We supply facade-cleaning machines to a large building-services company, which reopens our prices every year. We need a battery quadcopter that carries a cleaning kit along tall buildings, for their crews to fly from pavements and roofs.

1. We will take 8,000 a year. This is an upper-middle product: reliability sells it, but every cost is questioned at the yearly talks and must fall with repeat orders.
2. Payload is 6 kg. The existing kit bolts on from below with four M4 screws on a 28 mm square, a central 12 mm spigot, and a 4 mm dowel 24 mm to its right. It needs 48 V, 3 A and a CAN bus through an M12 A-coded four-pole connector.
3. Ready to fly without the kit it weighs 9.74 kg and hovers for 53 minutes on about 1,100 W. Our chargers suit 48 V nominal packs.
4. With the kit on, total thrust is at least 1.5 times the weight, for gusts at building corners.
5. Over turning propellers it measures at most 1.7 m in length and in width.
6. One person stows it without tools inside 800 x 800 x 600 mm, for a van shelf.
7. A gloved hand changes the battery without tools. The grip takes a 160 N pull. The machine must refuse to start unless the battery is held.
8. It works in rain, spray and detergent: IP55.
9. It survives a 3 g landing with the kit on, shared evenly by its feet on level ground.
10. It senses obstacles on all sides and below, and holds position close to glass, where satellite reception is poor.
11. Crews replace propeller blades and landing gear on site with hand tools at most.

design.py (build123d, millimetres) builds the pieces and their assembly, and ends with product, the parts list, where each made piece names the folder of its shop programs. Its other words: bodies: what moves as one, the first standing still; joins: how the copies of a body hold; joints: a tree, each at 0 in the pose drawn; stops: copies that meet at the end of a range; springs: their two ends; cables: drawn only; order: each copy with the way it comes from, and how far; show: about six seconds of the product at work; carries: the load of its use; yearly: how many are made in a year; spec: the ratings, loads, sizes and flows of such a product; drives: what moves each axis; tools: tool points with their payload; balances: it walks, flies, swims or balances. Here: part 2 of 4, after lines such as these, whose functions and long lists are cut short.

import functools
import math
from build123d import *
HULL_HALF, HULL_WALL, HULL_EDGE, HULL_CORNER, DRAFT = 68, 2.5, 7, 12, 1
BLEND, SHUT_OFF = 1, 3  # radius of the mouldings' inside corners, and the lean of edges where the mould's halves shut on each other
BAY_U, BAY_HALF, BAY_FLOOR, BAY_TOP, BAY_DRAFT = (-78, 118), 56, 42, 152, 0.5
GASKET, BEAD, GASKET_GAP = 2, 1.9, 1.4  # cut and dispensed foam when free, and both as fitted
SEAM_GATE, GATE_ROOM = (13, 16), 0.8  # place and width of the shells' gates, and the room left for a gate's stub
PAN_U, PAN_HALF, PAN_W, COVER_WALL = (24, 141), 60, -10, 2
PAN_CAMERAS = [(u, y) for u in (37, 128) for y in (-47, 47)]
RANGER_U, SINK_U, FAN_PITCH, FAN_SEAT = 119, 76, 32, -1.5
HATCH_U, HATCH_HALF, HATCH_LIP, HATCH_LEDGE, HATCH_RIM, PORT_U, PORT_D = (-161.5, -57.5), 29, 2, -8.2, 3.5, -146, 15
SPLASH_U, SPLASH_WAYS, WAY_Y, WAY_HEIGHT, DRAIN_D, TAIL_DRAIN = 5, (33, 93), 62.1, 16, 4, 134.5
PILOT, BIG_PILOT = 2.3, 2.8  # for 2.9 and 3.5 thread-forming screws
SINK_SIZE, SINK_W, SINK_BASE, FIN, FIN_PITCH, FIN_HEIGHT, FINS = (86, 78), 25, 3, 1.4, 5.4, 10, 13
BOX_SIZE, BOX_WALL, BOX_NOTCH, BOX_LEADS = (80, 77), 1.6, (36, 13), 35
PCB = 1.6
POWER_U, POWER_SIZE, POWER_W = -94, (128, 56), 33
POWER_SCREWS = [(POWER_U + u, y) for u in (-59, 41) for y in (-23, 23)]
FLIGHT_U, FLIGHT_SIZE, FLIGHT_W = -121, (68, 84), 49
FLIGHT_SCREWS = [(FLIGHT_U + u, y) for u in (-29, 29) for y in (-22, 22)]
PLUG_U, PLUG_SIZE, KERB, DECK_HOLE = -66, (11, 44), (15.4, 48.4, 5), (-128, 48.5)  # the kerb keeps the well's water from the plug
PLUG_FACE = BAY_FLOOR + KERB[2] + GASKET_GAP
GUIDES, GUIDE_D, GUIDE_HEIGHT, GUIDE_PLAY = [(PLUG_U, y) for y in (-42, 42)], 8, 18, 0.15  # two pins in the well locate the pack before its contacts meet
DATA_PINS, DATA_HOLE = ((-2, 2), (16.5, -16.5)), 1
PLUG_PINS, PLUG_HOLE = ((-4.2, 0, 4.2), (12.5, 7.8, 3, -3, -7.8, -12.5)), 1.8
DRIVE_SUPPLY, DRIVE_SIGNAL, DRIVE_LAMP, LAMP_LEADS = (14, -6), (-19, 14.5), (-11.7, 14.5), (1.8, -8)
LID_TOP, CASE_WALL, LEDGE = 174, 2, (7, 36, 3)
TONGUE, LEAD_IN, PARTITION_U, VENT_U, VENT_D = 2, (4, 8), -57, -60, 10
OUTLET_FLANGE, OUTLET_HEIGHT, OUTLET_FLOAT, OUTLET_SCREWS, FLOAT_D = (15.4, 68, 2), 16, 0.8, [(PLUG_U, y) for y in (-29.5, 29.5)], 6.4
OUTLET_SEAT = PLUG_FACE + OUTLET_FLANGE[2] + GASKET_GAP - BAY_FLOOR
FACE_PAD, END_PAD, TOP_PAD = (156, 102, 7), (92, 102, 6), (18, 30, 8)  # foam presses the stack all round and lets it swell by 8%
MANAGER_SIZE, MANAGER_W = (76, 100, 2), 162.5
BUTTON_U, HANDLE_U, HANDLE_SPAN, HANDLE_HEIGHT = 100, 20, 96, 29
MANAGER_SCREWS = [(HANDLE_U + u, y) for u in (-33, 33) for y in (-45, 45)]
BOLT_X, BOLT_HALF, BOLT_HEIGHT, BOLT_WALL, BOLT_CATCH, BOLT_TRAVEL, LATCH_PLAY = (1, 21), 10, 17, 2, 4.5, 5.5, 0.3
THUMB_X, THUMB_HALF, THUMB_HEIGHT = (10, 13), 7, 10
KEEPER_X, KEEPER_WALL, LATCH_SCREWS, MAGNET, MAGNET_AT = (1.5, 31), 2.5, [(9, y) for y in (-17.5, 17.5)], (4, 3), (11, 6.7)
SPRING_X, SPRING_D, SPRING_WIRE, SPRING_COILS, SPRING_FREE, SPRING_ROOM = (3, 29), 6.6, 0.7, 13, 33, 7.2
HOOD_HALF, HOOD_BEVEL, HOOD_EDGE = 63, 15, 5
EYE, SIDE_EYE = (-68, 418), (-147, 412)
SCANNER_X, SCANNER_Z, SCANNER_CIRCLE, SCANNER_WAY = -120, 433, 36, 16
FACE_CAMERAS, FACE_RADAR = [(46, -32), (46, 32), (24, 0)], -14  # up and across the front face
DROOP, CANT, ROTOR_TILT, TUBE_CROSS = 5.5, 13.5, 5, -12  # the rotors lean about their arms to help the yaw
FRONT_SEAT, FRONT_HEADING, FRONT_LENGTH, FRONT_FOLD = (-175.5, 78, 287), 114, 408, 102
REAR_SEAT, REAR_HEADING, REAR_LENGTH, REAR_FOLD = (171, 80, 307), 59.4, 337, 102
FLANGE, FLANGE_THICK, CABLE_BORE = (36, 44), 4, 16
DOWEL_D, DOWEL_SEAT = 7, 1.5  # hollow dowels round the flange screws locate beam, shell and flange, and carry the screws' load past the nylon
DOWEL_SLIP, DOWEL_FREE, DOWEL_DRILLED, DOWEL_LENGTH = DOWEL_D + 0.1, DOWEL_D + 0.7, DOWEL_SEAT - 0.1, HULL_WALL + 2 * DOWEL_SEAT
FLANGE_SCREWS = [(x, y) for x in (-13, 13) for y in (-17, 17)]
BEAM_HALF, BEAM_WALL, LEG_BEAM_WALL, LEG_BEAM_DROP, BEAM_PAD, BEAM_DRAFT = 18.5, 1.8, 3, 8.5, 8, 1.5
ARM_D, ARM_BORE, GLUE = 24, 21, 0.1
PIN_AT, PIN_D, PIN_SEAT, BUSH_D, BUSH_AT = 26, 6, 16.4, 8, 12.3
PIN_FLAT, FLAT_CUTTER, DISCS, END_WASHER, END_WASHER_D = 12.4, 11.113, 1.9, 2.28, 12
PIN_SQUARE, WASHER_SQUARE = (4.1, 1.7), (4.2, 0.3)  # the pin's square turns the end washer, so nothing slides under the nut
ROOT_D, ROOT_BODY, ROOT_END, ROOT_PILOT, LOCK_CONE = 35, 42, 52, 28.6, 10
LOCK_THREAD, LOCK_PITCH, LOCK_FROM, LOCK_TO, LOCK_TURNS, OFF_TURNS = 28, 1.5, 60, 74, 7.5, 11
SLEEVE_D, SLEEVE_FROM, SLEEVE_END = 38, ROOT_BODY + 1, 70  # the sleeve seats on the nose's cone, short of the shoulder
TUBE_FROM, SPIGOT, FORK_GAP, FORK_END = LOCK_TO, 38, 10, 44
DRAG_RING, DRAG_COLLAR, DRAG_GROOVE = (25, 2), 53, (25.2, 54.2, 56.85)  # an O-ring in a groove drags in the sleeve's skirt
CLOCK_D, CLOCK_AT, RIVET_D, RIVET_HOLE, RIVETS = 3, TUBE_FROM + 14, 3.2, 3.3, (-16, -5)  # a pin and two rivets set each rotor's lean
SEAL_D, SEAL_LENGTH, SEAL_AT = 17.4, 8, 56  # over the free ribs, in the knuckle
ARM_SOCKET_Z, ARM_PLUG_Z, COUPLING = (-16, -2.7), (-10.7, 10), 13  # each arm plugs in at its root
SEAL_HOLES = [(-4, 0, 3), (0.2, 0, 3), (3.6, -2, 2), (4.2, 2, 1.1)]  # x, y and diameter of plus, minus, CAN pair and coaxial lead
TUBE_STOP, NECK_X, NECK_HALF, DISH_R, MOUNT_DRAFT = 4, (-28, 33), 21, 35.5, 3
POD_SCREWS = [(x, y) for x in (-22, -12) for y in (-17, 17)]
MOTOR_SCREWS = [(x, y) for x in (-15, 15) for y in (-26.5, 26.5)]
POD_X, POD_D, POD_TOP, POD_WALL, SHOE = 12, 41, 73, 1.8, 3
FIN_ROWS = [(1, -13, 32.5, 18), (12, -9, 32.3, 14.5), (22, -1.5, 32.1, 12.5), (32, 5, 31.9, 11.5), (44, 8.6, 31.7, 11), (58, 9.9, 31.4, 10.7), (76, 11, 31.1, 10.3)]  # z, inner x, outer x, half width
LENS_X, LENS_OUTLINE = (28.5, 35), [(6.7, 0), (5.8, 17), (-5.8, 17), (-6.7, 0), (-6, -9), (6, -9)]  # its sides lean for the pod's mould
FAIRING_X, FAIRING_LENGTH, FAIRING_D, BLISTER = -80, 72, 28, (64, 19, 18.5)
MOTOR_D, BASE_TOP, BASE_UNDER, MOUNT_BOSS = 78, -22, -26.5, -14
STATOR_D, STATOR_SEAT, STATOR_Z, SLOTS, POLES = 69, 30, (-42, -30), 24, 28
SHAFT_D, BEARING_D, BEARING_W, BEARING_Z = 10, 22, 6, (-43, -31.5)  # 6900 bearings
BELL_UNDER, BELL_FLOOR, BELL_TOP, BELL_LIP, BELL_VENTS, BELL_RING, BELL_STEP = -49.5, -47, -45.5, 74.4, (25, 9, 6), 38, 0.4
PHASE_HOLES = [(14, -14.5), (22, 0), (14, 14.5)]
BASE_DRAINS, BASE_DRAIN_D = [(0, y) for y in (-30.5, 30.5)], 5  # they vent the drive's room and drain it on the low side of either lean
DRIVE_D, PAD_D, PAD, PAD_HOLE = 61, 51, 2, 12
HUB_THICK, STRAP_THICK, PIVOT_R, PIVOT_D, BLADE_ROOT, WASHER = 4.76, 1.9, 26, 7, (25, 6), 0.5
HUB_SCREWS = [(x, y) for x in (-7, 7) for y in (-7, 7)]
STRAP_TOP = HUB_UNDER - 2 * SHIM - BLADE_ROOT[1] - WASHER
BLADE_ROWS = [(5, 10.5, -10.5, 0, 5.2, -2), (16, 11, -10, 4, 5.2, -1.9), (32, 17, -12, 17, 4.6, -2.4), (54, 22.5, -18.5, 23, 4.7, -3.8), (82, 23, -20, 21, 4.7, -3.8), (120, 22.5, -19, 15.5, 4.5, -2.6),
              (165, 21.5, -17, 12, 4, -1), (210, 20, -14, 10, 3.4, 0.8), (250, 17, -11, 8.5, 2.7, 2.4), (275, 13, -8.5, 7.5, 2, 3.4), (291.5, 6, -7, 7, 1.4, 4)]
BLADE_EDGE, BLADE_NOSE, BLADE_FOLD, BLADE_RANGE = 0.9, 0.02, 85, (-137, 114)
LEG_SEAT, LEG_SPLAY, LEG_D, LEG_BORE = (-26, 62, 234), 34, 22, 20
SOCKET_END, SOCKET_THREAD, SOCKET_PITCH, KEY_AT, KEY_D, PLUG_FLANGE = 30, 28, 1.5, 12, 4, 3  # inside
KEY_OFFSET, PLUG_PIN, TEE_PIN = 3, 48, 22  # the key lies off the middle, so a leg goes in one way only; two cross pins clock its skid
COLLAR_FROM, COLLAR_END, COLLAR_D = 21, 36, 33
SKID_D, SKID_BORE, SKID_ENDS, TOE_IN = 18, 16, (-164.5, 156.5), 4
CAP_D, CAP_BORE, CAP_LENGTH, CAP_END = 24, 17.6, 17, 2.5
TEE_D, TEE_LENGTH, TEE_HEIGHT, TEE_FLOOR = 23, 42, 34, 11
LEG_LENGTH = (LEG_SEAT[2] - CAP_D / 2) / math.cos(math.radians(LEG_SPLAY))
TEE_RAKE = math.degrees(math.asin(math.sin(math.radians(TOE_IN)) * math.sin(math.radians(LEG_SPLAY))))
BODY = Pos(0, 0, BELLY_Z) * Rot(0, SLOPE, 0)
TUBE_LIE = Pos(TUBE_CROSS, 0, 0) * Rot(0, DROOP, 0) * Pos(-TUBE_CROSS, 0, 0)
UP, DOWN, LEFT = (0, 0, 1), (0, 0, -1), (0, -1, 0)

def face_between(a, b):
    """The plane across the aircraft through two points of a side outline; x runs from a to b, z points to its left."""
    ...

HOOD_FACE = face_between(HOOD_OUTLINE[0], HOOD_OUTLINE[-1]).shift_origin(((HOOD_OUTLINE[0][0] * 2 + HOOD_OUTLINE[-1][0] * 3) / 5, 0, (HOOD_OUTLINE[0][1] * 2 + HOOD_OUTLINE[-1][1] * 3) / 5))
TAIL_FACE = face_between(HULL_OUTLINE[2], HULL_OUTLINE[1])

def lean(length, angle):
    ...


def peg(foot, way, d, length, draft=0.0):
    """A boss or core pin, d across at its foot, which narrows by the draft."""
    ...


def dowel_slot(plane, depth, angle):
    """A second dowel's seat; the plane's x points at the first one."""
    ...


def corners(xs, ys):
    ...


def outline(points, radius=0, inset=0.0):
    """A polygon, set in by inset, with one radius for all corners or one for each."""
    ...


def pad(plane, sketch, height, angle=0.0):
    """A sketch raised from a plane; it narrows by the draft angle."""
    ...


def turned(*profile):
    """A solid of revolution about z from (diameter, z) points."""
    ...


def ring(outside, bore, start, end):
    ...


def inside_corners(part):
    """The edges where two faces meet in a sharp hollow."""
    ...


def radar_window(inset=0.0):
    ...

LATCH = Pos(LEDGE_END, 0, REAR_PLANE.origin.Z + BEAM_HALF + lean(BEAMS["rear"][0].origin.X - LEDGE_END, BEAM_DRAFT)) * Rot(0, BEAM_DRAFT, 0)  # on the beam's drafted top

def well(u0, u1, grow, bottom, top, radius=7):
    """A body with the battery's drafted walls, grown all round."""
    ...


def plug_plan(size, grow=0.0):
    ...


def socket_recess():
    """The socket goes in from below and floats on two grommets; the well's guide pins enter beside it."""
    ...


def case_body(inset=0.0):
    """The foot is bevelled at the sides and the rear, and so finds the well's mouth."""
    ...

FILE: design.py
def make_battery_case():
    with BuildPart() as case:
        add(case_body())
        add(case_body(CASE_WALL), mode=Mode.SUBTRACT)
        add(well(*BAY_U, -CASE_WALL / 2, BAY_TOP - TONGUE, BAY_TOP + 1), mode=Mode.SUBTRACT)  # step for the lid's tongue
        notch = Plane((HANDLE_U, BAY_HALF - CASE_WALL, BAY_TOP - TONGUE), (1, 0, 0), DOWN)  # clears the gate on that tongue
        add(pad(notch, outline(corners((-6, 6), (-0.95, 0.95))), GATE_ROOM, DRAFT), mode=Mode.SUBTRACT)
        partition = Plane((PARTITION_U, 0, BAY_TOP - 12), (1, 0, 0), DOWN)  # the cells' front wall
        add(pad(partition, outline(corners((-0.7, 0.7), (-BAY_HALF, BAY_HALF))), BAY_TOP - BAY_FLOOR, -BAY_DRAFT) & case_body(CASE_WALL / 2))
        fillet(inside_corners(case.part).filter_by(lambda e: e.center().Z < partition.origin.Z - 1), BLEND)
        half = OUTLET_FLANGE[1] / 2 + OUTLET_FLOAT + CASE_WALL
        add(pad(Plane.XY.offset(BAY_FLOOR + 1), outline(corners((BAY_U[0] + CASE_WALL, PARTITION_U), (-half, half))), OUTLET_SEAT + CASE_WALL - 1, DRAFT))
        fillet(inside_corners(case.part).filter_by(lambda e: abs(e.center().Z - (BAY_FLOOR + OUTLET_SEAT + CASE_WALL)) < 0.01), BLEND)
        for p in OUTLET_SCREWS:
            add(peg((*p, BAY_FLOOR + OUTLET_SEAT), UP, 6.4, 10.5, DRAFT))
        for p in GUIDES:
            add(peg((*p, BAY_FLOOR + 1), UP, GUIDE_D + 2 * (GUIDE_PLAY + CASE_WALL), GUIDE_HEIGHT + CASE_WALL, 0.5))
        add(socket_recess(), mode=Mode.SUBTRACT)
    return case.part


def make_face_pad():
    return block(*FACE_PAD, 3)


def make_end_pad():
    return block(*END_PAD, 3)


def make_top_pad():
    return block(*TOP_PAD, 3)


def make_plug_gasket():
    """One lies on the kerb and seals round the contacts, one seals the socket to the pack."""
    with BuildPart() as gasket:
        with BuildSketch():
            add(plug_plan(KERB))
            add(plug_plan(PLUG_SIZE), mode=Mode.SUBTRACT)
        extrude(amount=GASKET)
    return gasket.part


def bay_plan(inset):
    return outline(corners(BAY_U, (-BAY_HALF, BAY_HALF)), 7, inset)


def lid_body(inset=0.0):
    with BuildPart() as lid:
        add(pad(Plane.XY.offset(BAY_TOP), bay_plan(inset), LID_TOP - BAY_TOP - inset, 1.5))
        fillet(lid.faces().sort_by(Axis.Z)[-1].edges(), 3.5 - inset)
    return lid.part


HANDLE_FEET = [(HANDLE_U + side * HANDLE_SPAN / 2, 0) for side in (-1, 1)]


def make_battery_lid():
    with BuildPart() as lid:
        add(lid_body())
        add(pad(Plane.XY.offset(BAY_TOP), outline(corners((BAY_U[1] - 1, BAY_U[1] + LEDGE[0]), (-LEDGE[1] / 2, LEDGE[1] / 2)), (0, 3, 3, 0)), LEDGE[2], 10))  # ledge for the latch
        add(lid_body(CASE_WALL), mode=Mode.SUBTRACT)
        with BuildSketch(Plane.XY.offset(BAY_TOP)):
            add(bay_plan(CASE_WALL / 2 + 0.05))
            add(bay_plan(CASE_WALL), mode=Mode.SUBTRACT)
        extrude(amount=-TONGUE)
        for u in [foot + beside for foot, _ in HANDLE_FEET for beside in (-6, 6)]:  # ribs take the handle's pull to the walls
            add(pad(Plane((u, 0, LID_TOP - 1), (1, 0, 0), DOWN), outline(corners((-0.7, 0.7), (-BAY_HALF, BAY_HALF))), 10.5, 0.6) & lid_body(CASE_WALL / 2))
        for p in MANAGER_SCREWS:
            foot = (*p, MANAGER_W + MANAGER_SIZE[2])
            add(peg(foot, UP, 5.8, LID_TOP - 1 - foot[2], -DRAFT))
            add(peg(foot, UP, PILOT, LID_TOP - CASE_WALL - foot[2], 0.5), mode=Mode.SUBTRACT)
        with BuildSketch(Plane.XY.offset(LID_TOP)):
            with Locations((VENT_U, 0)):
                Circle(VENT_D / 2)
            with Locations((BUTTON_U, 0)):
                Circle(6.1)
            with Locations(*HANDLE_FEET):
                Circle(2)
        extrude(amount=-CASE_WALL, mode=Mode.SUBTRACT)
    return lid.part


def handle_pilots():
    return [peg((*p, LID_TOP - 1), UP, BIG_PILOT, 13, 0.5) for p in HANDLE_FEET]


def make_battery_handle():
    half = HANDLE_SPAN / 2
    arch = [(-half - 6, 0), (-half + 6, 0), (-half + 8, 20), (half - 8, 20), (half - 6, 0), (half + 6, 0), (half + 4, HANDLE_HEIGHT), (-half - 4, HANDLE_HEIGHT)]
    side = Plane((HANDLE_U, 0, LID_TOP), (1, 0, 0), LEFT)
    with BuildPart() as handle:
        add(pad(side, outline(arch, (0, 0, 5, 5, 0, 0, 10, 10)), 2))
        add(pad(side, outline(corners((-half + 6, half - 6), (25, 28)), 1), 8, 1))
        mirror(about=Plane.XZ)
        for p in HANDLE_FEET:
            add(peg((*p, LID_TOP), UP, 8, 13))
        add(handle_pilots(), mode=Mode.SUBTRACT)
    return handle.part


BOLT_UNDER, KEEPER_FOOT = BAY_TOP + LEDGE[2] + LATCH_PLAY - LATCH.position.Z, DOWEL_LENGTH - DOWEL_SEAT
BOLT_REAR, KEEPER_FRONT = (Plane((x, 0, 0), z_dir=(way, 0, lean(1, SHUT_OFF))) for x, way in ((BOLT_X[1], 1), (KEEPER_X[0], -1)))  # the cores shut on these faces


def tunnel(xs, half, height, middle=0.0, radius=0):
    """A drafted body that stands on the latch's floor."""
    return pad(Plane.XY, outline(corners(xs, (middle - half, middle + half)), radius), height, 0.5)


def under_the_nose():
    return pad(Plane.XY, outline(corners((-2 * BOLT_CATCH, BOLT_X[0] + lean(BOLT_UNDER, SHUT_OFF)), (-BOLT_HALF - 2, BOLT_HALF + 2))), BOLT_UNDER, SHUT_OFF)


def make_latch():
    """A sprung bolt: the pack's ledge cams it back, and it snaps over the ledge when the pack is home."""
    inside, cell = BOLT_HEIGHT - BOLT_WALL, (BOLT_X[0] + BOLT_WALL, BOLT_X[1] - BOLT_WALL)
    with BuildPart() as latch:
        add(tunnel((-BOLT_CATCH, BOLT_X[1]), BOLT_HALF, BOLT_HEIGHT, radius=1))
        fillet(latch.faces().sort_by(Axis.Z)[-1].edges(), BLEND - LATCH_PLAY)
        split(bisect_by=face_between((-BOLT_CATCH, BOLT_UNDER + 1), (0.5, BOLT_HEIGHT)), keep=Keep.BOTTOM)
        split(bisect_by=BOLT_REAR, keep=Keep.BOTTOM)
        add([under_the_nose(), tunnel((SPRING_X[0], SPRING_X[1]), SPRING_ROOM / 2, inside)], mode=Mode.SUBTRACT)
        for y in (-MAGNET_AT[1], MAGNET_AT[1]):
            add([tunnel(xs, 1.6, inside, y) for xs in ((cell[0], MAGNET_AT[0] - 3.5), (MAGNET_AT[0] + 3.5, cell[1]))], mode=Mode.SUBTRACT)
            add(peg((MAGNET_AT[0], y, 0), UP, MAGNET[0] - 0.02, inside, 0.5), mode=Mode.SUBTRACT)
        for y in (-5.5, 0, 5.5):  # the ramp is ribbed
            add(pad(Plane.XY.offset(BOLT_UNDER + 3), outline(corners((-BOLT_CATCH, BOLT_X[0]), (y - 1.6, y + 1.6))), BOLT_HEIGHT, -DRAFT), mode=Mode.SUBTRACT)
        add(pad(Plane.XY.offset(SPRING_ROOM), outline(corners((cell[0] - 1, cell[1]), (-0.6, 0.6))), inside + 1 - SPRING_ROOM, -0.5))  # keeps the spring down
        add(pad(Plane.XY.offset(BOLT_HEIGHT), outline(corners(THUMB_X, (-THUMB_HALF, THUMB_HALF)), 1), THUMB_HEIGHT, 0.5))
    return latch.part


def keeper_room():
    with BuildPart() as room:
        add(tunnel((-BOLT_CATCH, BOLT_X[1] + BOLT_TRAVEL + GATE_ROOM), BOLT_HALF + LATCH_PLAY, BOLT_HEIGHT + LATCH_PLAY, radius=BLEND + LATCH_PLAY))
        fillet(room.faces().sort_by(Axis.Z)[-1].edges(), BLEND)
    return [room.part, tunnel(SPRING_X, SPRING_ROOM / 2, SPRING_ROOM)]


def make_latch_guide():
    """Houses bolt and spring on the rear beam; the ends of its window stop the bolt's thumb tab."""
    roof, (x, y) = BOLT_HEIGHT + LATCH_PLAY, LATCH_SCREWS[1]
    with BuildPart() as guide:
        add(tunnel(KEEPER_X, BOLT_HALF + LATCH_PLAY + KEEPER_WALL, roof + KEEPER_WALL, radius=(0, 3, 3, 0)))
        add(tunnel((KEEPER_X[0], 2 * x - KEEPER_X[0]), y + 6, KEEPER_FOOT, radius=4))
        split(bisect_by=KEEPER_FRONT, keep=Keep.BOTTOM)
        add(keeper_room(), mode=Mode.SUBTRACT)
        with BuildSketch(Plane.XY.offset(roof)):
            add(outline(corners((THUMB_X[0], THUMB_X[1] + BOLT_TRAVEL), (-THUMB_HALF - 0.5, THUMB_HALF + 0.5)), 1))
        extrude(amount=KEEPER_WALL, mode=Mode.SUBTRACT)
        add([peg((x, -y, 0), UP, DOWEL_SLIP, DOWEL_LENGTH, -0.5), dowel_slot(Plane((x, y, 0), LEFT, UP), DOWEL_LENGTH, -0.5)], mode=Mode.SUBTRACT)
    return guide.part


def make_latch_spring():
    return ring(SPRING_D, SPRING_D - 2 * SPRING_WIRE, 0, SPRING_X[1] - SPRING_X[0])


# ---- Arm folds.
def flange_pins():
    """The screw holes, stepped for the dowels: a round seat locates the flange, a slot at the far corner clocks it, and the other two stand clear."""
    *rounds, far = FLANGE_SCREWS
    seats = [peg((*p, DOWEL_SEAT), DOWN, d, DOWEL_SEAT, -3) for p, d in zip(rounds, (DOWEL_SLIP, DOWEL_FREE, DOWEL_FREE))]
    seats.append(dowel_slot(Plane((*far, DOWEL_SEAT), (*far, 0), DOWN), DOWEL_SEAT, -3))
    return [seat + peg((*p, 0), UP, 4.9, FLANGE_THICK, 3) for seat, p in zip(seats, FLANGE_SCREWS)]


def root_cable_way():
    return peg((0, 0, 0), UP, CABLE_BORE + 1, FLANGE_THICK + 2, 4)


def flange():
    """The four-screw foot that root brackets and leg sockets share."""
    with BuildPart() as foot:
        with BuildSketch():
            RectangleRounded(*FLANGE, 5)
        extrude(amount=FLANGE_THICK, taper=2.5)
        add(flange_pins(), mode=Mode.SUBTRACT)
    return foot.part


def root_channel():
    """The cradle that the knuckle swings into."""
    r = ARM_D / 2 + 0.1
    with BuildPart() as channel:
        with BuildSketch():
            Circle(r)
            Polygon((-r, 0), (r, 0), (r + lean(80, 2), 80), (-r - lean(80, 2), 80), align=None)
        extrude(amount=ROOT_END + 5)
        split(bisect_by=Plane((0, 0, FLANGE_THICK + 1), z_dir=Vector(UP).rotate(Axis.X, -1.5)), keep=Keep.TOP)
    return channel.part


def lock_cone(z):
    return ROOT_PILOT + 2 * lean(ROOT_END - z, LOCK_CONE), z


ROOT_NOSE = [lock_cone(ROOT_BODY), lock_cone(ROOT_END - 0.8), (ROOT_PILOT - 1.6, ROOT_END)]


def root_casting(stock=0.0):
    """The bracket before its hinge bore; with stock, before its nose is turned."""
    neck = ROOT_D - 2 * lean(ROOT_BODY - FLANGE_THICK, DRAFT)
    nose = [(neck - 2 * lean(ROOT_END + stock - ROOT_BODY, DRAFT), ROOT_END + stock), (0, ROOT_END + stock)] if stock else [*ROOT_NOSE, (0, ROOT_END)]
    with BuildPart() as bracket:
        add(flange())
        add(turned((0, FLANGE_THICK), (ROOT_D, FLANGE_THICK), (neck, ROOT_BODY), *nose))
        add(root_channel(), mode=Mode.SUBTRACT)
        add(root_cable_way(), mode=Mode.SUBTRACT)
    return bracket.part


def make_root_bracket():
    with BuildPart() as bracket:
        add(root_casting())
        with Locations(Plane.YZ * Pos(0, PIN_AT)):
            Hole(BUSH_D / 2)
        with BuildSketch(Plane.XZ), Locations((0, PIN_AT)), GridLocations(2 * PIN_SEAT + FLAT_CUTTER, 0, 2, 1):  # seats for the two friction washers
            SlotCenterToCenter(PIN_FLAT, FLAT_CUTTER, rotation=90)
        extrude(amount=10, both=True, mode=Mode.SUBTRACT)
    return bracket.part


KNUCKLE_THREAD = [(ARM_D, DRAG_COLLAR), (LOCK_THREAD - 0.6, DRAG_COLLAR), (LOCK_THREAD, DRAG_COLLAR + 0.3), (LOCK_THREAD, LOCK_TO - 1), (LOCK_THREAD - 2, LOCK_TO)]


def make_knuckle():
    r, end = ARM_D / 2, TUBE_FROM + SPIGOT
    spigot = ARM_BORE - 2 * GLUE
    with BuildPart() as knuckle:
        add(turned((0, PIN_AT), (ARM_D, PIN_AT), *KNUCKLE_THREAD, (spigot, TUBE_FROM), (spigot, end - 0.8), (spigot - 1.6, end), (0, end)))
        with Locations((0, 0, PIN_AT)):
            Sphere(r, arc_size2=0, align=None)  # the ball end turns inside the cradle
            Hole(CABLE_BORE / 2)
        with BuildSketch(Plane.XZ), Locations((0, FORK_END / 2)):  # the harness bends in this fork
            RectangleRounded(FORK_GAP, FORK_END, 2.3)
        extrude(amount=r + 1, both=True, mode=Mode.SUBTRACT)
        with Locations(Plane.YZ * Pos(0, PIN_AT)):
            Hole(PIN_D / 2)
        add(ring(LOCK_THREAD + 1, *DRAG_GROOVE), mode=Mode.SUBTRACT)
        add(peg((0, 0, CLOCK_AT), (0, 1, 0), CLOCK_D, r), mode=Mode.SUBTRACT)
    return knuckle.part


PIN_FIT, PIN_HEAD, PIN_END, PIN_STUD, PIN_NECK = 5.95, PIN_SEAT + WASHER + DISCS, 0.5 - PIN_SEAT, 9, (3.55, 0.7)  # solid through both bushes; it ends short of its washer, so the nut sets the springs
SQUARE_END = PIN_END - PIN_SQUARE[1]
PIN_PROFILE = [(0, PIN_HEAD + 2), (10, PIN_HEAD + 2), (11, PIN_HEAD + 1.5), (11, PIN_HEAD), (PIN_FIT, PIN_HEAD), (PIN_FIT, PIN_END + 0.3), (PIN_FIT - 0.6, PIN_END),
               (PIN_FIT - 0.6, SQUARE_END), (PIN_NECK[0], SQUARE_END)]
PIN_THREAD = (PIN_END - PIN_STUD, SQUARE_END - PIN_NECK[1])


def tapped_m4(thread, drilled):
    return turned((0, 0), (4, 0), (4, thread), (3.3, thread), (3.3, drilled), (0, drilled + 1))


def make_hinge_pin():
    tip, neck = PIN_THREAD
    with BuildPart() as pin:
        add(turned(*PIN_PROFILE, (PIN_NECK[0], neck), (4, neck), (4, tip), (0, tip)))
        with BuildSketch(Plane.XY.offset(SQUARE_END)):
            Circle(PIN_D / 2)
            Rectangle(PIN_SQUARE[0], PIN_SQUARE[0], mode=Mode.SUBTRACT)
        extrude(amount=PIN_SQUARE[1], mode=Mode.SUBTRACT)
    return pin.part


def make_hinge_end_washer():
    side, corner = WASHER_SQUARE
    with BuildPart() as washer:
        with BuildSketch():
            Circle(END_WASHER_D / 2)
            RectangleRounded(side, side, corner, mode=Mode.SUBTRACT)
        extrude(amount=END_WASHER)
    return washer.part


def sleeve_outside():
    with BuildPart() as sleeve:
        add(peg((0, 0, SLEEVE_FROM), UP, SLEEVE_D - 1.2, SLEEVE_END - SLEEVE_FROM, 2))
        fillet(sleeve.faces().sort_by(Axis.Z)[-1].edges(), 1.5)
        for place in PolarLocations(SLEEVE_D / 2 - 1.6, 12, 15):  # grip ribs
            add(peg(place.position + Vector(0, 0, SLEEVE_FROM), UP, 3.6, SLEEVE_END - SLEEVE_FROM - 2, DRAFT))
    return sleeve.part


SLEEVE_BORE = [lock_cone(SLEEVE_FROM), lock_cone(ROOT_END), (ROOT_PILOT, LOCK_FROM), (LOCK_THREAD, LOCK_FROM), (LOCK_THREAD, SLEEVE_END)]


def make_lock_sleeve():
    with BuildPart() as sleeve:
        add(sleeve_outside())
        add(turned((0, SLEEVE_FROM), *SLEEVE_BORE, (0, SLEEVE_END)), mode=Mode.SUBTRACT)
    return sleeve.part


def arm_tube(length, twist):
    """Drilled for the mount's rivets and for the knuckle's pin; the hole for the other side's pin is filled with the epoxy."""
    with BuildPart() as tube:
        add(ring(ARM_D, ARM_BORE, TUBE_FROM, length + TUBE_STOP))
        add([peg((0, 0, length + x), (1, 0, 0), RIVET_HOLE, ARM_D) for x in RIVETS], mode=Mode.SUBTRACT)
        for side in (-1, 1):
            add(peg((0, 0, CLOCK_AT), Vector(1, 0, 0).rotate(Axis.Z, side * (90 + twist)), CLOCK_D, ARM_D), mode=Mode.SUBTRACT)
    return tube.part


def make_front_tube():
    with BuildPart() as tube:
        add(arm_tube(FRONT_LENGTH, -CANT - ROTOR_TILT))
        with Locations(Plane.XZ * Pos(0, FRONT_LENGTH + FAIRING_X)):  # for the side antennas' leads
            Hole(2)
    return tube.part


def make_rear_tube():
    return arm_tube(REAR_LENGTH, CANT - ROTOR_TILT)


# ---- Arm tips.
def neck_plan(inset=0.0):
    return outline(corners(NECK_X, (-NECK_HALF, NECK_HALF)), (7, NECK_HALF - 0.5, NECK_HALF - 0.5, 7), inset)


def along_tube(d, x0, x1):
    return TUBE_LIE * peg((x0, 0, 0), (1, 0, 0), d, x1 - x0)


def tube_bed(d, x0, x1, turn):
    """A round bed along the tube that opens downward, or upward when turned over."""
    return TUBE_LIE * Pos((x0 + x1) / 2, 0, 0) * Rot(turn, 0, 0) * saddle(d / 2, (x1 - x0) / 2, -6)


def lens_outline(inset=0.0):
    return outline(LENS_OUTLINE, (0, 5, 5, 0, 5, 5), inset)


def lens_notch():
    return pad(Plane.YZ.offset(LENS_X[0] - 2), lens_outline(-GLUE), 10)


@functools.cache
def mount_body(inset=0.0):
    with BuildPart() as body:
        add(turned((0, BASE_TOP), (2 * (DISH_R - inset), BASE_TOP), (2 * (DISH_R - inset) - 0.5, BASE_TOP + 4.5 - 0.6 * inset), (40, BASE_TOP + 12 - 1.1 * inset), (0, BASE_TOP + 12 - 1.1 * inset)))
        add(pad(Plane.XY.offset(BASE_TOP + 1), neck_plan(inset - lean(-BASE_TOP - 1, MOUNT_DRAFT)), -BASE_TOP - 1 - inset, MOUNT_DRAFT))
    return body.part


def mount_pins():
    return [peg((*p, BASE_TOP), UP, 3.9, MOUNT_BOSS - BASE_TOP, 2) for p in MOTOR_SCREWS]


def mount_casting():
    with BuildPart() as trough:
        add(along_tube(ARM_D + 2 * COVER_WALL, NECK_X[0] - 2, TUBE_STOP + 6))
        for plane in (Plane((TUBE_STOP + 2.5, 0, 0), z_dir=(1, 0, -0.08)), Plane.XY.offset(-1), Plane((NECK_X[0] + 0.5, 0, 0), z_dir=(-1, 0, 0))):
            split(bisect_by=plane, keep=Keep.BOTTOM)
    with BuildPart() as mount:
        add(mount_body())
        add(mount_body(COVER_WALL), mode=Mode.SUBTRACT)
        add(trough.part)
        for p in POD_SCREWS:
            add(peg((*p, -1), DOWN, 7.6, 6, MOUNT_DRAFT))
        for p in MOTOR_SCREWS:
            add(peg((*p, BASE_TOP), UP, 7.2, 10, -MOUNT_DRAFT) & mount_body(1))
            add(peg((*p, MOUNT_BOSS), DOWN, 6.2, 4, -MOUNT_DRAFT))
            add(peg((*p, MOUNT_BOSS), UP, 6.4, 4, -MOUNT_DRAFT), mode=Mode.SUBTRACT)
        add(mount_pins(), mode=Mode.SUBTRACT)
        add(mount_trough(), mode=Mode.SUBTRACT)
        add(pad(Plane.XY.offset(-3), outline(corners((TUBE_STOP + 3.5, LENS_X[0] + 0.5), (-11, 11)), 6), 4, 5), mode=Mode.SUBTRACT)  # way for the leads
        add(lens_notch(), mode=Mode.SUBTRACT)
    return mount.part


def mount_trough(grow=0.0):
    """The glue bed of the tube, with a drafted stop and the way out for the harness."""
    with BuildPart() as trough:
        add(tube_bed(ARM_D + 2 * (GLUE + grow), NECK_X[0] - 2.5, TUBE_STOP + grow, 180))
        add(tube_bed(ARM_BORE - 2, 0, TUBE_STOP + 8, 180))
    return trough.part


def make_motor_mount():
    with BuildPart() as mount:
        add(mount_casting())
        with Locations(*POD_SCREWS):
            Hole(1.5, 9)
        add([TUBE_LIE * peg((x, 0, 0), DOWN, RIVET_HOLE, ARM_D / 2 + 4) for x in RIVETS], mode=Mode.SUBTRACT)
    return mount.part


def fin_body(inset=0.0):
    rows = [(FIN_ROWS[0][0] - 1.5 * inset, *FIN_ROWS[0][1:]), *FIN_ROWS[1:-1], (FIN_ROWS[-1][0] - inset, *FIN_ROWS[-1][1:])]
    with BuildPart() as fin:
        loft([Plane.XY.offset(z) * outline(corners((x0, x1), (-half, half)), 0.85 * half, inset) for z, x0, x1, half in rows])
        fillet(fin.faces().sort_by(Axis.Z)[-1].edges(), 3.5 - inset)
    return fin.part


def dome_body(inset=0.0):
    with BuildPart() as dome:
        add(peg((POD_X, 0, 1 - inset), UP, POD_D - 2 * inset, POD_TOP - 1, 0.6))
        fillet(dome.faces().sort_by(Axis.Z)[-1].edges(), 4 - inset)
    return dome.part


def pod_arch(grow=0.0):
    return tube_bed(ARM_D + 2 * (GLUE + grow), NECK_X[0] - 3, TUBE_STOP + 5, 0).split(Plane((TUBE_STOP + 2 + grow, 0, 0), z_dir=(1, 0, 0.03)), Keep.BOTTOM)


def pod(tower):
    """An antenna cover on the shoe that closes the motor mount over the tube; it is bedded on mount, tube and lens in neutral-cure silicone."""
    with BuildPart() as cover:
        add(tube_bed(ARM_D + 5, NECK_X[0] - 3, POD_X - 4, 0))
        split(bisect_by=Plane.XY.offset(1), keep=Keep.TOP)
        split(bisect_by=Plane((NECK_X[0] + 0.5, 0, 0), z_dir=(-1, 0, 0.05)), keep=Keep.BOTTOM)
        add(pad(Plane.XY, neck_plan(), SHOE, 2))
        add(tower())
        add(tower(POD_WALL), mode=Mode.SUBTRACT)
        add(pod_arch(), mode=Mode.SUBTRACT)
        add(lens_notch(), mode=Mode.SUBTRACT)
        with Locations(*POD_SCREWS):
            Hole(1.7, SHOE)
        for p in POD_SCREWS:
            add(peg((*p, SHOE), UP, 6, 8, -2), mode=Mode.SUBTRACT)
    return cover.part


def make_front_pod():
    return pod(fin_body)


def make_rear_pod():
    with BuildPart() as cover:
        add(pod(dome_body))
        fillet(inside_corners(cover.part).sort_by(Axis.Z)[-1], BLEND)  # where the tube's saddle meets the dome
    return cover.part


def lens_body(inset=0.0):
    with BuildPart() as lens:
        add(pad(Plane.YZ.offset(LENS_X[0]), lens_outline(inset), LENS_X[1] - LENS_X[0] - inset, 0.6))
        fillet(lens.faces().sort_by(Axis.X)[-1].edges(), 2.5 - inset)
    return lens.part


def make_lens():
    with BuildPart() as lens:
        add(lens_body())
        add(lens_body(1.3), mode=Mode.SUBTRACT)
    return lens.part


def blister(inset=0.0):
    with BuildPart() as body:
        with BuildSketch():
            RectangleRounded(BLISTER[0] - 2 * inset, BLISTER[1] - 2 * inset, 5 - inset)
        extrude(amount=BLISTER[2] - inset, taper=DRAFT)
        fillet(body.faces().sort_by(Axis.Z)[-1].edges(), 3 - inset)
    return body.part


def saddle(r, half, bottom):
    with BuildPart() as arch:
        with BuildSketch(Plane.YZ):
            with BuildLine():
                ThreePointArc((r, 0), (0, r), (-r, 0))
                Polyline((-r, 0), (-r + lean(bottom, 2), bottom), (r - lean(bottom, 2), bottom), (r, 0))
            make_face()
        extrude(amount=half, both=True)
    return arch.part


def make_fairing():
    """One of two like halves that close round a front tube; each holds a side antenna."""
    bore = ARM_D + GLUE
    with BuildPart() as fairing:
        with BuildSketch():
            Trapezoid(FAIRING_LENGTH + 2 * lean(bore / 2, 25), FAIRING_D / 2, 65, align=(Align.CENTER, Align.MIN))
        revolve(axis=Axis.X, revolution_arc=180)
        add(blister())
        fillet(inside_corners(fairing.part), BLEND)
        add(blister(COVER_WALL), mode=Mode.SUBTRACT)
        with Locations(Plane.YZ):
            Hole(bore / 2)
    return fairing.part


# ---- Motors
BASE_PLATE = [(34, STATOR_Z[1]), (34.6, BASE_TOP - 2.5), (53, BASE_TOP - 2.5), (54, BASE_UNDER), (MOTOR_D - 3.4, BASE_UNDER), (MOTOR_D - 3, BASE_TOP), (19.4, BASE_TOP), (19, BEARING_Z[1] + BEARING_W)]
BEARING_FIT = BEARING_D + 0.03  # for retaining compound: a press fit would let go in the hot aluminium
BASE_BORE = [(BEARING_FIT, BEARING_Z[1] + BEARING_W), (BEARING_FIT, BEARING_Z[0] + 0.4), (BEARING_D + 0.8, BEARING_Z[0])]
BASE_SEAT = [(STATOR_SEAT - 1.05, BEARING_Z[0]), (STATOR_SEAT - 0.05, BEARING_Z[0] + 0.5), (STATOR_SEAT - 0.05, STATOR_Z[1])]

def make_motor_base():
    with BuildPart() as base:
        add(turned(*BASE_PLATE, *BASE_BORE, *BASE_SEAT))
        with Locations(*[(*p, BASE_TOP) for p in MOTOR_SCREWS]):
            Hole(1.5, 6)
        with Locations(*[(*p, BASE_TOP) for p in PHASE_HOLES]):
            Hole(2.5, 6)
        with Locations(*[(*p, BASE_TOP) for p in BASE_DRAINS]):
            Hole(BASE_DRAIN_D / 2, 6)
    return base.part


BELL_FIT, BELL_HUB = SHAFT_D - 0.03, BEARING_Z[0] - 0.6
BELL_SEAT = [(BELL_LIP, BELL_TOP), (BELL_LIP, BEARING_Z[0] - 0.4), (BELL_LIP - 0.8, BEARING_Z[0])]
BELL_FACE = [(BELL_RING, BELL_UNDER), (BELL_RING + 1.5, BELL_UNDER + BELL_STEP), (MOTOR_D, BELL_UNDER + BELL_STEP)]  # the hub sits on a raised ring
BELL_DISH = [(71, BEARING_Z[0]), (70.4, BELL_FLOOR), (28.6, BELL_FLOOR), (28, BELL_HUB), (13.6, BELL_HUB), (13.4, BEARING_Z[0])]


def bell_vents():
    circle, d, count = BELL_VENTS
    return [peg(place.position + Vector(0, 0, BELL_UNDER - 0.5), UP, d, 3.5, -5) for place in PolarLocations(circle, count, 30)]


def make_bell():
    top = BEARING_Z[0]
    with BuildPart() as bell:
        add(turned((BELL_FIT, BELL_UNDER), *BELL_FACE, (MOTOR_D - 0.2, BELL_TOP), *BELL_SEAT, *BELL_DISH, (BELL_FIT + 0.6, top), (BELL_FIT, top - 0.3)))
        add(bell_vents(), mode=Mode.SUBTRACT)
        with Locations(*[(*p, BELL_UNDER) for p in HUB_SCREWS]):
            Hole(1.5, 6)
    return bell.part


SHAFT_TOP, SHAFT_END, SHAFT_THREAD, SHAFT_DRILLED = BEARING_Z[1] + BEARING_W + 0.5, BELL_UNDER - 4, 9, 11.5
JOURNAL, SHAFT_COLLAR, SHAFT_RELIEF = SHAFT_D - 0.005, 12, (9.6, 0.8)  # the inner rings slide on the ground journal; the collar carries the bell and pilots the hub


def make_motor_shaft():
    neck, wide = SHAFT_RELIEF
    with BuildPart() as shaft:
        add(turned((0, SHAFT_END), (SHAFT_COLLAR - 1, SHAFT_END), (SHAFT_COLLAR, SHAFT_END + 0.5), (SHAFT_COLLAR, BELL_UNDER), (neck, BELL_UNDER), (neck, BELL_UNDER + wide),
                   (JOURNAL, BELL_UNDER + wide), (JOURNAL, SHAFT_TOP - 0.3), (SHAFT_D - 0.6, SHAFT_TOP), (0, SHAFT_TOP)))
        add(Pos(0, 0, SHAFT_TOP) * Rot(180, 0, 0) * tapped_m4(SHAFT_THREAD, SHAFT_DRILLED), mode=Mode.SUBTRACT)
    return shaft.part


SPACER = (21.9, 19, BEARING_Z[0] + BEARING_W, BEARING_Z[1])
INNER_SPACER = (13, SHAFT_D + 0.2, SPACER[2], SPACER[3] - 0.3)  # short, so that the wave washer preloads the balls


def make_bearing_spacer():
    return ring(*SPACER)


def make_inner_spacer():
    return ring(*INNER_SPACER)


def make_stator():
    low, high = STATOR_Z
    with BuildPart() as stator:
        with BuildSketch(Plane.XY.offset(low)):
            Circle(STATOR_D / 2)
            with PolarLocations(STATOR_D / 2 - 4, SLOTS, 180 / SLOTS):
                Rectangle(14, 1, mode=Mode.SUBTRACT)
            Circle(STATOR_SEAT / 2, mode=Mode.SUBTRACT)
        extrude(amount=high - low)
        with Locations((0, 0, (low + high) / 2)), PolarLocations(STATOR_D / 2 - 6.5, SLOTS):  # coils
            Box(9, 4.8, high - low + 4.6)
    return stator.part


def make_magnet_ring():
    with BuildPart() as rotor:
        add(ring(MOTOR_D, BELL_LIP + GLUE, BELL_TOP, BASE_UNDER - 0.7))
        with Locations((0, 0, sum(STATOR_Z) / 2)), PolarLocations(STATOR_D / 2 + 1.8, POLES):
            Box(2.6, 6, STATOR_Z[1] - STATOR_Z[0])
    return rotor.part


# ---- Propellers.
HUB_END, HUB_BORE, PIVOT_FIT, PIVOT_HEAD, PIVOT_STEP = PIVOT_R + 9, SHAFT_COLLAR + 0.03, PIVOT_D - 0.03, 9, 6
STRAP_HOLE = PIVOT_STEP + 0.1
PIVOT_TOP, PIVOT_END = BELL_UNDER - 0.1, STRAP_TOP - STRAP_THICK + 0.2
PIVOT_PROFILE = [(PIVOT_STEP - 0.6, PIVOT_END), (PIVOT_STEP, PIVOT_END + 0.3), (PIVOT_STEP, STRAP_TOP), (PIVOT_D, STRAP_TOP), (PIVOT_D, BELL_UNDER - (PIVOT_HEAD - PIVOT_D) / 2), (PIVOT_HEAD - 0.2, PIVOT_TOP)]
HUB_OUTLINE = [(-HUB_END, -8), (0, -16), (HUB_END, -8), (HUB_END, 8), (0, 16), (-HUB_END, 8)], (8, 20, 8, 8, 20, 8)
STRAP_OUTLINE = [(-HUB_END, -10), (0, -5), (HUB_END, -10), (HUB_END, 10), (0, 5), (-HUB_END, 10)], (8, 30, 8, 8, 30, 8)


def make_hub_plate():
    with BuildPart() as hub:
        extrude(outline(*HUB_OUTLINE), HUB_THICK)
        Hole(HUB_BORE / 2)
        with Locations(*HUB_SCREWS):
            Hole(1.7)
        with Locations((0, 0, HUB_THICK)), GridLocations(2 * PIVOT_R, 0, 2, 1):
            CounterSinkHole(PIVOT_FIT / 2, PIVOT_HEAD / 2, counter_sink_angle=90)
    return hub.part


def make_blade_bush():
    """Pressed into the hub and piloted in the strap, it takes the blade's pull in double shear; the bolt only holds the strap on."""
    return turned((4, PIVOT_END), *PIVOT_PROFILE, (4, PIVOT_TOP))


def make_hub_strap():
    with BuildPart() as strap:
        extrude(outline(*STRAP_OUTLINE), STRAP_THICK)
        with GridLocations(2 * PIVOT_R, 0, 2, 1):
            Hole(STRAP_HOLE / 2)
    return strap.part


def blade_station(row, share, height):
    """A point of a station: share runs from the leading to the trailing edge, height from the blade's flat underside."""
    x, lead, trail, pitch, _, rise = row
    y = lead + share * (trail - lead)
    return Vector(x, y, rise + lean(y, pitch) + height - BLADE_EDGE / 2)


def blade_section(row):
    camber = [(BLADE_NOSE, 0), (0.09, 0.55), (0.3, 1), (0.55, 0.8), (0.8, 0.36), (1, 0)]
    back = [blade_station(row, share, BLADE_EDGE + full * (row[4] - BLADE_EDGE)) for share, full in camber]
    under = [back[-1], blade_station(row, 1, 0), blade_station(row, BLADE_NOSE, 0)]
    nose = Edge.make_spline([under[-1], blade_station(row, 0, BLADE_EDGE / 2), back[0]], parameters=[0, 0.5, 1])
    return Face(Wire([Edge.make_spline(back, parameters=[share for share, _ in camber]), *(Edge.make_line(a, b) for a, b in zip(under, under[1:])), nose]))


@functools.cache
def make_blade_ccw():
    with BuildPart() as blade:
        loft([blade_section(row) for row in BLADE_ROWS])
        Cylinder(BLADE_ROOT[0] / 2, BLADE_ROOT[1])
        Hole(PIVOT_D / 2 + 0.1)
    return blade.part


def make_blade_cw():
    with BuildPart() as blade:
        add(make_blade_ccw())
        mirror(about=Plane.XZ, mode=Mode.REPLACE)
    return blade.part


# ---- Landing gear.
SOCKET_D, SOCKET_BODY, SOCKET_FLOOR, SOCKET_RELIEF, KEY_FIT = 30.5, 18, 7, 25.8, KEY_D - 0.02
SOCKET_NOSE = [(SOCKET_RELIEF, SOCKET_BODY), (SOCKET_RELIEF, COLLAR_FROM), (SOCKET_THREAD, COLLAR_FROM), (SOCKET_THREAD, SOCKET_END - 1), (SOCKET_THREAD - 2, SOCKET_END)]
SOCKET_BORE = [(LEG_BORE + 1, SOCKET_END), (LEG_BORE, SOCKET_END - 0.5), (LEG_BORE, SOCKET_FLOOR)]


def socket_casting(stock=0.0):
    neck = SOCKET_D - 2 * lean(SOCKET_BODY - FLANGE_THICK, 1.5)
    nose = [(neck - 0.7, SOCKET_END + stock), (LEG_BORE - 1, SOCKET_END + stock), (LEG_BORE - 2.6, SOCKET_FLOOR)] if stock else [*SOCKET_NOSE, *SOCKET_BORE, (LEG_BORE - 2.6, SOCKET_FLOOR)]
    with BuildPart() as socket:
        add(flange())
        Hole(10)
        add(turned((LEG_BORE - 3.1, 0), (SOCKET_D, 0), (SOCKET_D, FLANGE_THICK), (neck, SOCKET_BODY), *nose))
    return socket.part


def make_leg_socket():
    with BuildPart() as socket:
        add(socket_casting())
        with Locations(Plane.XZ * Pos(KEY_OFFSET, KEY_AT)):
            Hole(KEY_FIT / 2)
    return socket.part


LEG_FROM = SOCKET_END + PLUG_FLANGE
PLUG_BORE, PLUG_TIP, PLUG_END, KEY_SLOT = 11, 8, LEG_FROM + 30, (KEY_D + 0.1, KEY_AT + 3)
PLUG_NOSE = [(LEG_BORE - 1.65, PLUG_TIP), (LEG_BORE - 0.05, PLUG_TIP + 0.8), (LEG_BORE - 0.05, SOCKET_END), (25.7, SOCKET_END), (25.7, LEG_FROM)]
PLUG_SPIGOT = [(LEG_BORE - 2 * GLUE, LEG_FROM), (LEG_BORE - 2 * GLUE, PLUG_END - 0.8), (LEG_BORE - 1.8, PLUG_END)]


def make_leg_plug():
    with BuildPart() as plug:
        add(turned((PLUG_BORE, PLUG_TIP), *PLUG_NOSE, *PLUG_SPIGOT, (PLUG_BORE, PLUG_END)))
        with Locations((KEY_OFFSET, 0)):
            Box(KEY_SLOT[0], 30, 2 * KEY_SLOT[1], mode=Mode.SUBTRACT)  # keys the leg on the socket's cross pin
        with Locations(Plane.XZ * Pos(0, PLUG_PIN)):
            Hole(CLOCK_D / 2)
    return plug.part


def make_leg_tube():
    with BuildPart() as tube:
        add(ring(LEG_D, LEG_BORE, LEG_FROM, LEG_LENGTH - TEE_FLOOR))
        with Locations(*[Plane.XZ * Pos(0, z) for z in (PLUG_PIN, LEG_LENGTH - TEE_PIN)]):
            Hole(CLOCK_D / 2)
    return tube.part


def collar_outside():
    with BuildPart() as collar:
        add(peg((0, 0, COLLAR_FROM), UP, COLLAR_D, COLLAR_END - COLLAR_FROM, DRAFT))
        fillet(collar.faces().sort_by(Axis.Z)[-1].edges(), 2)
        add(pad(Plane.XY.offset(COLLAR_FROM), outline(corners((-1.7, 1.7), (-21, 21)), 1.5), COLLAR_END - COLLAR_FROM - 3, DRAFT))  # wings
    return collar.part


COLLAR_BORE = [(SOCKET_THREAD, COLLAR_FROM), (SOCKET_THREAD, SOCKET_END), (SOCKET_THREAD + 0.3, SOCKET_END), (SOCKET_THREAD + 0.3, LEG_FROM), (LEG_D + 0.3, LEG_FROM), (LEG_D + 0.3, COLLAR_END)]


def make_leg_collar():
    with BuildPart() as collar:
        add(collar_outside())
        add(turned((0, COLLAR_FROM), *COLLAR_BORE, (0, COLLAR_END)), mode=Mode.SUBTRACT)
    return collar.part


TEE_BORE = 18.256  # a 23/32 inch drill leaves the glue gap


def tee_socket():
    """The leg's glue socket, cored on through to the skid's bore."""
    foot, top = LEG_D + 0.06, TEE_FLOOR + 2 * TEE_HEIGHT
    return Rot(0, TEE_RAKE, 0) * turned((0, 3), (13, 3), (19.4, TEE_FLOOR - 2), (19.6, TEE_FLOOR), (foot, TEE_FLOOR), (foot + 2 * lean(top - TEE_FLOOR, 0.5), top), (0, top))


def tee_body():
    half = TEE_LENGTH / 2
    with BuildPart() as tee:
        add(Rot(0, 90, 0) * turned((0, -half), (TEE_D - 2, -half), (TEE_D, 1 - half), (TEE_D, half - 1), (TEE_D - 2, half), (0, half)))
        add(Rot(0, TEE_RAKE, 0) * turned((0, 2), (19, 2), (26.5, TEE_FLOOR - 1), (26.5, TEE_HEIGHT - 4), (27.5, TEE_HEIGHT - 3.5), (27.5, TEE_HEIGHT - 1), (25.5, TEE_HEIGHT), (0, TEE_HEIGHT)))
        add(tee_socket(), mode=Mode.SUBTRACT)
    return tee.part


def make_tee():
    with BuildPart() as tee:
        add(tee_body())
        with Locations(Plane.YZ):
            Hole(TEE_BORE / 2)
        with Locations(Rot(0, TEE_RAKE, 0) * Pos(0, 0, TEE_PIN) * Rot(0, 90, 0)):
            Hole(CLOCK_D / 2)
    return tee.part


def make_skid_cap():
    with BuildPart() as cap:
        add(turned((0, -CAP_END), (CAP_D, -CAP_END), (CAP_D, CAP_LENGTH - CAP_END), (SKID_D + 1, CAP_LENGTH - CAP_END), (CAP_BORE, CAP_LENGTH - CAP_END - 1), (CAP_BORE, 0), (0, 0)))
        fillet(cap.edges().filter_by(GeomType.CIRCLE).group_by(SortBy.RADIUS)[-1], 1.5)
        with Locations((0, 0, 3), (0, 0, 9)):  # tread grooves
            Torus(CAP_D / 2 + 0.5, 1, mode=Mode.SUBTRACT)
    return cap.part


# ---- Boards and pads
def board(size, screws, middle):
    with BuildPart() as pcb:
        with BuildSketch():
            RectangleRounded(*size, 3)
            with Locations(*[(u - middle, y) for u, y in screws]):
                Circle(1.6, mode=Mode.SUBTRACT)
        extrude(amount=PCB)
    return pcb.part


def make_power_board():
    with BuildPart() as pcb:
        add(board(POWER_SIZE, POWER_SCREWS, POWER_U))
        with Locations(*[(PLUG_U - POWER_U + u, y) for u in PLUG_PINS[0] for y in PLUG_PINS[1]]):
            Hole(PLUG_HOLE / 2)
        with Locations(*[(PLUG_U - POWER_U + u, y) for u in DATA_PINS[0] for y in DATA_PINS[1]]):
            Hole(DATA_HOLE / 2)
    return pcb.part


def make_flight_board():
    return board(FLIGHT_SIZE, FLIGHT_SCREWS, FLIGHT_U)


def make_drive_board():
    with BuildPart() as pcb:
        with BuildSketch():
            Circle(DRIVE_D / 2)
            with Locations(*MOTOR_SCREWS):  # the mount's bosses clock the board
                Circle(4.6, mode=Mode.SUBTRACT)
        extrude(amount=PCB)
        with Locations(*PHASE_HOLES, DRIVE_SUPPLY, (DRIVE_SUPPLY[0], -DRIVE_SUPPLY[1])):  # soldered leads
            Hole(1.2)
    return pcb.part


LAMP_SIZE, LAMP_THICK = (11.6, 25), 1


def make_lamp_board():
    with BuildPart() as pcb:
        with BuildSketch():
            RectangleRounded(*LAMP_SIZE, 5)
        extrude(amount=LAMP_THICK)
    return pcb.part


def pad_outline():
    with BuildSketch() as sheet:
        Circle(PAD_D / 2)
        with Locations(PHASE_HOLES[1]):  # clear of the soldered leads
            Rectangle(22, PAD_D, mode=Mode.SUBTRACT)
    return sheet.sketch


def make_thermal_pad():  # ceramic-filled silicone of 3 W/m K
    with BuildPart() as sheet:
        extrude(pad_outline(), PAD)
        Hole(PAD_HOLE / 2)
    return sheet.part


# ---- Bought units, to their outer sizes.
def block(x, y, z, radius=1.0):
    with BuildPart() as unit:
        with BuildSketch():
            RectangleRounded(x, y, radius)
        extrude(amount=z)
    return unit.part


def make_camera():
    """Its shoulder lies on z = 0 and it looks along z."""
    with BuildPart() as camera:
        add(turned((0, -6), (14, -6), (14, 0), (10, 0), (10, 5), (0, 5)))
        fillet(camera.faces().sort_by(Axis.Z)[-1].edges(), 2.8)
    return camera.part


def make_radar():
    with BuildPart() as radar:
        add(Pos(0, 0, -7) * block(36, 44, 7, 4))
        extrude(radar_window(0.2), 5)
        fillet(radar.faces().sort_by(Axis.Z)[-1].edges(), 1.5)
    return radar.part


def make_scanner():
    with BuildPart() as scanner:
        add(turned((0, 0), (52, 0), (52, 5), (48, 6), (46, 20), (0, 20)))
        fillet(scanner.faces().sort_by(Axis.Z)[-1].edges(), 4)
        with PolarLocations(SCANNER_CIRCLE / 2, 3):
            Hole(1.5, 8)
    return scanner.part


def make_ranger():
    with BuildPart() as ranger:
        add(block(17, 42, 12, 2))
        with BuildSketch():
            SlotOverall(36, 12, rotation=90)
        extrude(amount=-3)
        with Locations((0, 0, -3)), GridLocations(0, 22, 1, 2):  # its two lenses
            Cylinder(4.5, 2, mode=Mode.SUBTRACT)
    return ranger.part


def make_fan():
    with BuildPart() as fan:
        add(block(40, 40, 10, 3))
        add(ring(38, 18, 0, 10), mode=Mode.SUBTRACT)
        with Locations((0, 0, 5)), PolarLocations(14, 7):
            Box(11, 8, 0.8, rotation=(40, 0, 0))
        with GridLocations(FAN_PITCH, FAN_PITCH, 2, 2):
            Hole(1.7)
    return fan.part


def plug_blades(play=0.0):
    """Four power blades, four shorter data pins that mate last, and two pointed pins that centre the socket."""
    with BuildPart() as blades:
        with GridLocations(0, 6, 1, 4):
            Box(7 + play, 1.2 + play, 9 + play, align=(Align.CENTER, Align.CENTER, Align.MIN))
        with GridLocations(4, 27, 2, 2):
            Cylinder((1 + play) / 2, 5 + play, align=(Align.CENTER, Align.CENTER, Align.MIN))
        for y in (-18, 18):
            add(Pos(0, y) * turned((0, 0), (3 + play, 0), (3 + play, 10), (1 + 5 * play, 13 + play), (0, 13 + play)))
    return blades.part


def make_battery_plug():
    with BuildPart() as plug:
        add(Pos(0, 0, POWER_W - PLUG_FACE) * block(*PLUG_SIZE, PLUG_FACE - POWER_W))
        add(plug_blades())
    return plug.part


def make_battery_socket():
    with BuildPart() as socket:
        add(block(*PLUG_SIZE, OUTLET_HEIGHT))
        add(block(*OUTLET_FLANGE))
        with Locations(*[(0, y) for _, y in OUTLET_SCREWS]):
            Hole(FLOAT_D / 2)
        add(plug_blades(0.6), mode=Mode.SUBTRACT)  # sprung contacts bridge this play
    return socket.part


def make_socket_grommet():
    top = OUTLET_FLANGE[2]
    return turned((2.9, -GASKET_GAP), (8.5, -GASKET_GAP), (8.5, 0), (FLOAT_D, 0), (FLOAT_D, top), (8.5, top), (8.5, top + GASKET_GAP), (2.9, top + GASKET_GAP))


def module(size, sockets, at):
    """A cased module with its row of keyed sockets on top."""
    with BuildPart() as unit:
        add(block(*size))
        add(Pos(*at, size[2]) * block(*sockets, 0.5))
    return unit.part


def make_battery_manager():
    """Its switches sit on an aluminium plate, its terminals hang under it."""
    with BuildPart() as manager:
        add(module(MANAGER_SIZE, (56, 96, 6.5), (0, 0)))
        add(Pos(0, 0, -5) * block(MANAGER_SIZE[0], 28, 5))
        with Locations(*[(u - HANDLE_U, y) for u, y in MANAGER_SCREWS]):
            Hole(1.6)
    return manager.part


def make_arm_socket():
    (back, mouth), behind = ARM_SOCKET_Z, -HULL_WALL - BEAM_PAD
    return turned((0, back), (14, back), (14, behind - 1.5), (19, behind - 1.5), (19, behind), (CABLE_BORE - GLUE, behind), (CABLE_BORE - GLUE, mouth - 0.5), (CABLE_BORE - 1, mouth),
                  (COUPLING, mouth), (COUPLING, ARM_PLUG_Z[0] - 1), (0, ARM_PLUG_Z[0] - 1))


def make_arm_plug():
    (tip, back), mouth = ARM_PLUG_Z, ARM_SOCKET_Z[1]
    return turned((0, tip), (COUPLING - 1, tip), (COUPLING, tip + 0.5), (COUPLING, mouth), (15.4, mouth), (15.4, back - 1), (13.4, back), (0, back))


def make_payload_port():
    """With its cap on; its flange lies on z = 0."""
    return turned((0, -4), (14, -4), (15, -3.5), (15, -1.5), (19, -1.5), (19, 0), (PORT_D, 0), (PORT_D, 13), (0, 13))


def make_dowel():
    d = DOWEL_D + 0.09  # free; its slit is left out
    return turned((4.3, 0), (d - 0.4, 0), (d, 0.4), (d, DOWEL_LENGTH - 0.4), (d - 0.4, DOWEL_LENGTH), (4.3, DOWEL_LENGTH))


def cross_pin(length):
    return turned((0, -length / 2), (CLOCK_D - 0.6, -length / 2), (CLOCK_D + 0.04, 0.5 - length / 2), (CLOCK_D + 0.04, length / 2), (0, length / 2))


def make_mount_rivet():
    grip = COVER_WALL + (ARM_D - ARM_BORE) / 2 + 0.25
    return turned((0, -0.8), (4, -0.8), (6.4, 0), (RIVET_D, 0), (RIVET_D, grip), (4.6, grip), (4, grip + 1.8), (0, grip + 1.8))


def make_hinge_nut():
    with BuildPart() as nut:
        with BuildSketch():
            RegularPolygon(3.5, 6, major_radius=False)
        extrude(amount=3.2)
        add(turned((0, 0), (6.8, 0), (6.8, 4.4), (5.6, 5), (0, 5)))
        Hole(2)
    return nut.part


def screw(d, length, head, high, key, crown=0.3, shoulder=()):
    """The head bears on z = 0 and the shank points down."""
    with BuildPart() as bolt:
        add(turned((0, high), (head, high), (head, 0), *(shoulder or [(d, 0)]), (d, 0.4 - length), (d - 0.8, -length), (0, -length)))
        fillet(bolt.faces().sort_by(Axis.Z)[-1].edges(), crown)
        with BuildSketch(Plane.XY.offset(high)):
            if key:
                RegularPolygon(key / 2, 6, major_radius=False)
            else:
                Rectangle(d, d / 4)
                Rectangle(d / 4, d)
        extrude(amount=-0.55 * high, mode=Mode.SUBTRACT)
    return bolt.part


def make_harness_seal():
    with BuildPart() as seal:
        Cylinder(CABLE_BORE / 2 - 0.3, SEAL_LENGTH, align=(Align.CENTER, Align.CENTER, Align.MIN))
        with Locations((0, 0, SEAL_LENGTH / 4), (0, 0, 3 * SEAL_LENGTH / 4)):
            Torus(SEAL_D / 2 - 1.1, 1.1)
        for x, y, d in SEAL_HOLES:
            with Locations((x, y)):
                Hole(d / 2)
    return seal.part


def make_foam_grommet():
    """Closes a way in the splash wall round its leads; they are laid into its slit before the shell squeezes it by a quarter."""
    with BuildPart() as grommet:
        with BuildSketch(Plane.YZ):
            Rectangle(9.2, WAY_HEIGHT)
            SlotOverall(12.5, 3, rotation=90, mode=Mode.SUBTRACT)
        extrude(amount=3, both=True)
    return grommet.part


def make_box_grommet():
    """Closes the notch of the computer's box round its leads; the heat sink squeezes it."""
    with BuildPart() as grommet:
        with BuildSketch(Plane.YZ):
            add(outline(corners((-BOX_NOTCH[0] / 2, BOX_NOTCH[0] / 2), (SINK_W - 1.2, SINK_W + BOX_NOTCH[1] + 2))))
            with Locations((0, BOX_LEADS)):
                SlotOverall(BOX_NOTCH[0] - 8, 2, mode=Mode.SUBTRACT)
        extrude(amount=3, both=True)
    return grommet.part


def o_ring(bore, cord):
    with BuildPart() as seal:
        Torus((bore + cord) / 2, cord / 2)
    return seal.part


# ---- Where the sensors sit; each looks along its z, but the side radars against it.
FLIP = Rot(180, 0, 0)
HOOD_INSIDE = HOOD_FACE.offset(-COVER_WALL).location
CAMERAS = ([HOOD_INSIDE * Pos(*p) for p in FACE_CAMERAS] + [Pos(EYE[0], side * (HOOD_HALF + 2), EYE[1]) * Rot(-90 * side, 0, 0) for side in (-1, 1)]
           + [Pos(SIDE_EYE[0], side * (HOOD_HALF - COVER_WALL - lean(SIDE_EYE[1] - 315, 0.5)), SIDE_EYE[1]) * Rot(-89.5 * side, 0, 0) for side in (-1, 1)]
           + [BODY * Pos(*p, PAN_W + COVER_WALL) * FLIP for p in PAN_CAMERAS])
RADARS = [HOOD_INSIDE * Pos(FACE_RADAR, 0), BODY * TAIL_FACE.offset(-HULL_WALL - lean(22, DRAFT)).location]
SIDE_RADARS = [Pos(SCANNER_X, side * (HOOD_HALF - COVER_WALL), 315) * Rot(90.5 * side, 0, 0) * Pos(0, side * 60) for side in (-1, 1)]  # behind the tower's flanks
BULKHEAD = BODY * Pos(BAY_U[0] - 2, 0, BAY_TOP) * Rot(0, BAY_DRAFT - 90, 0)
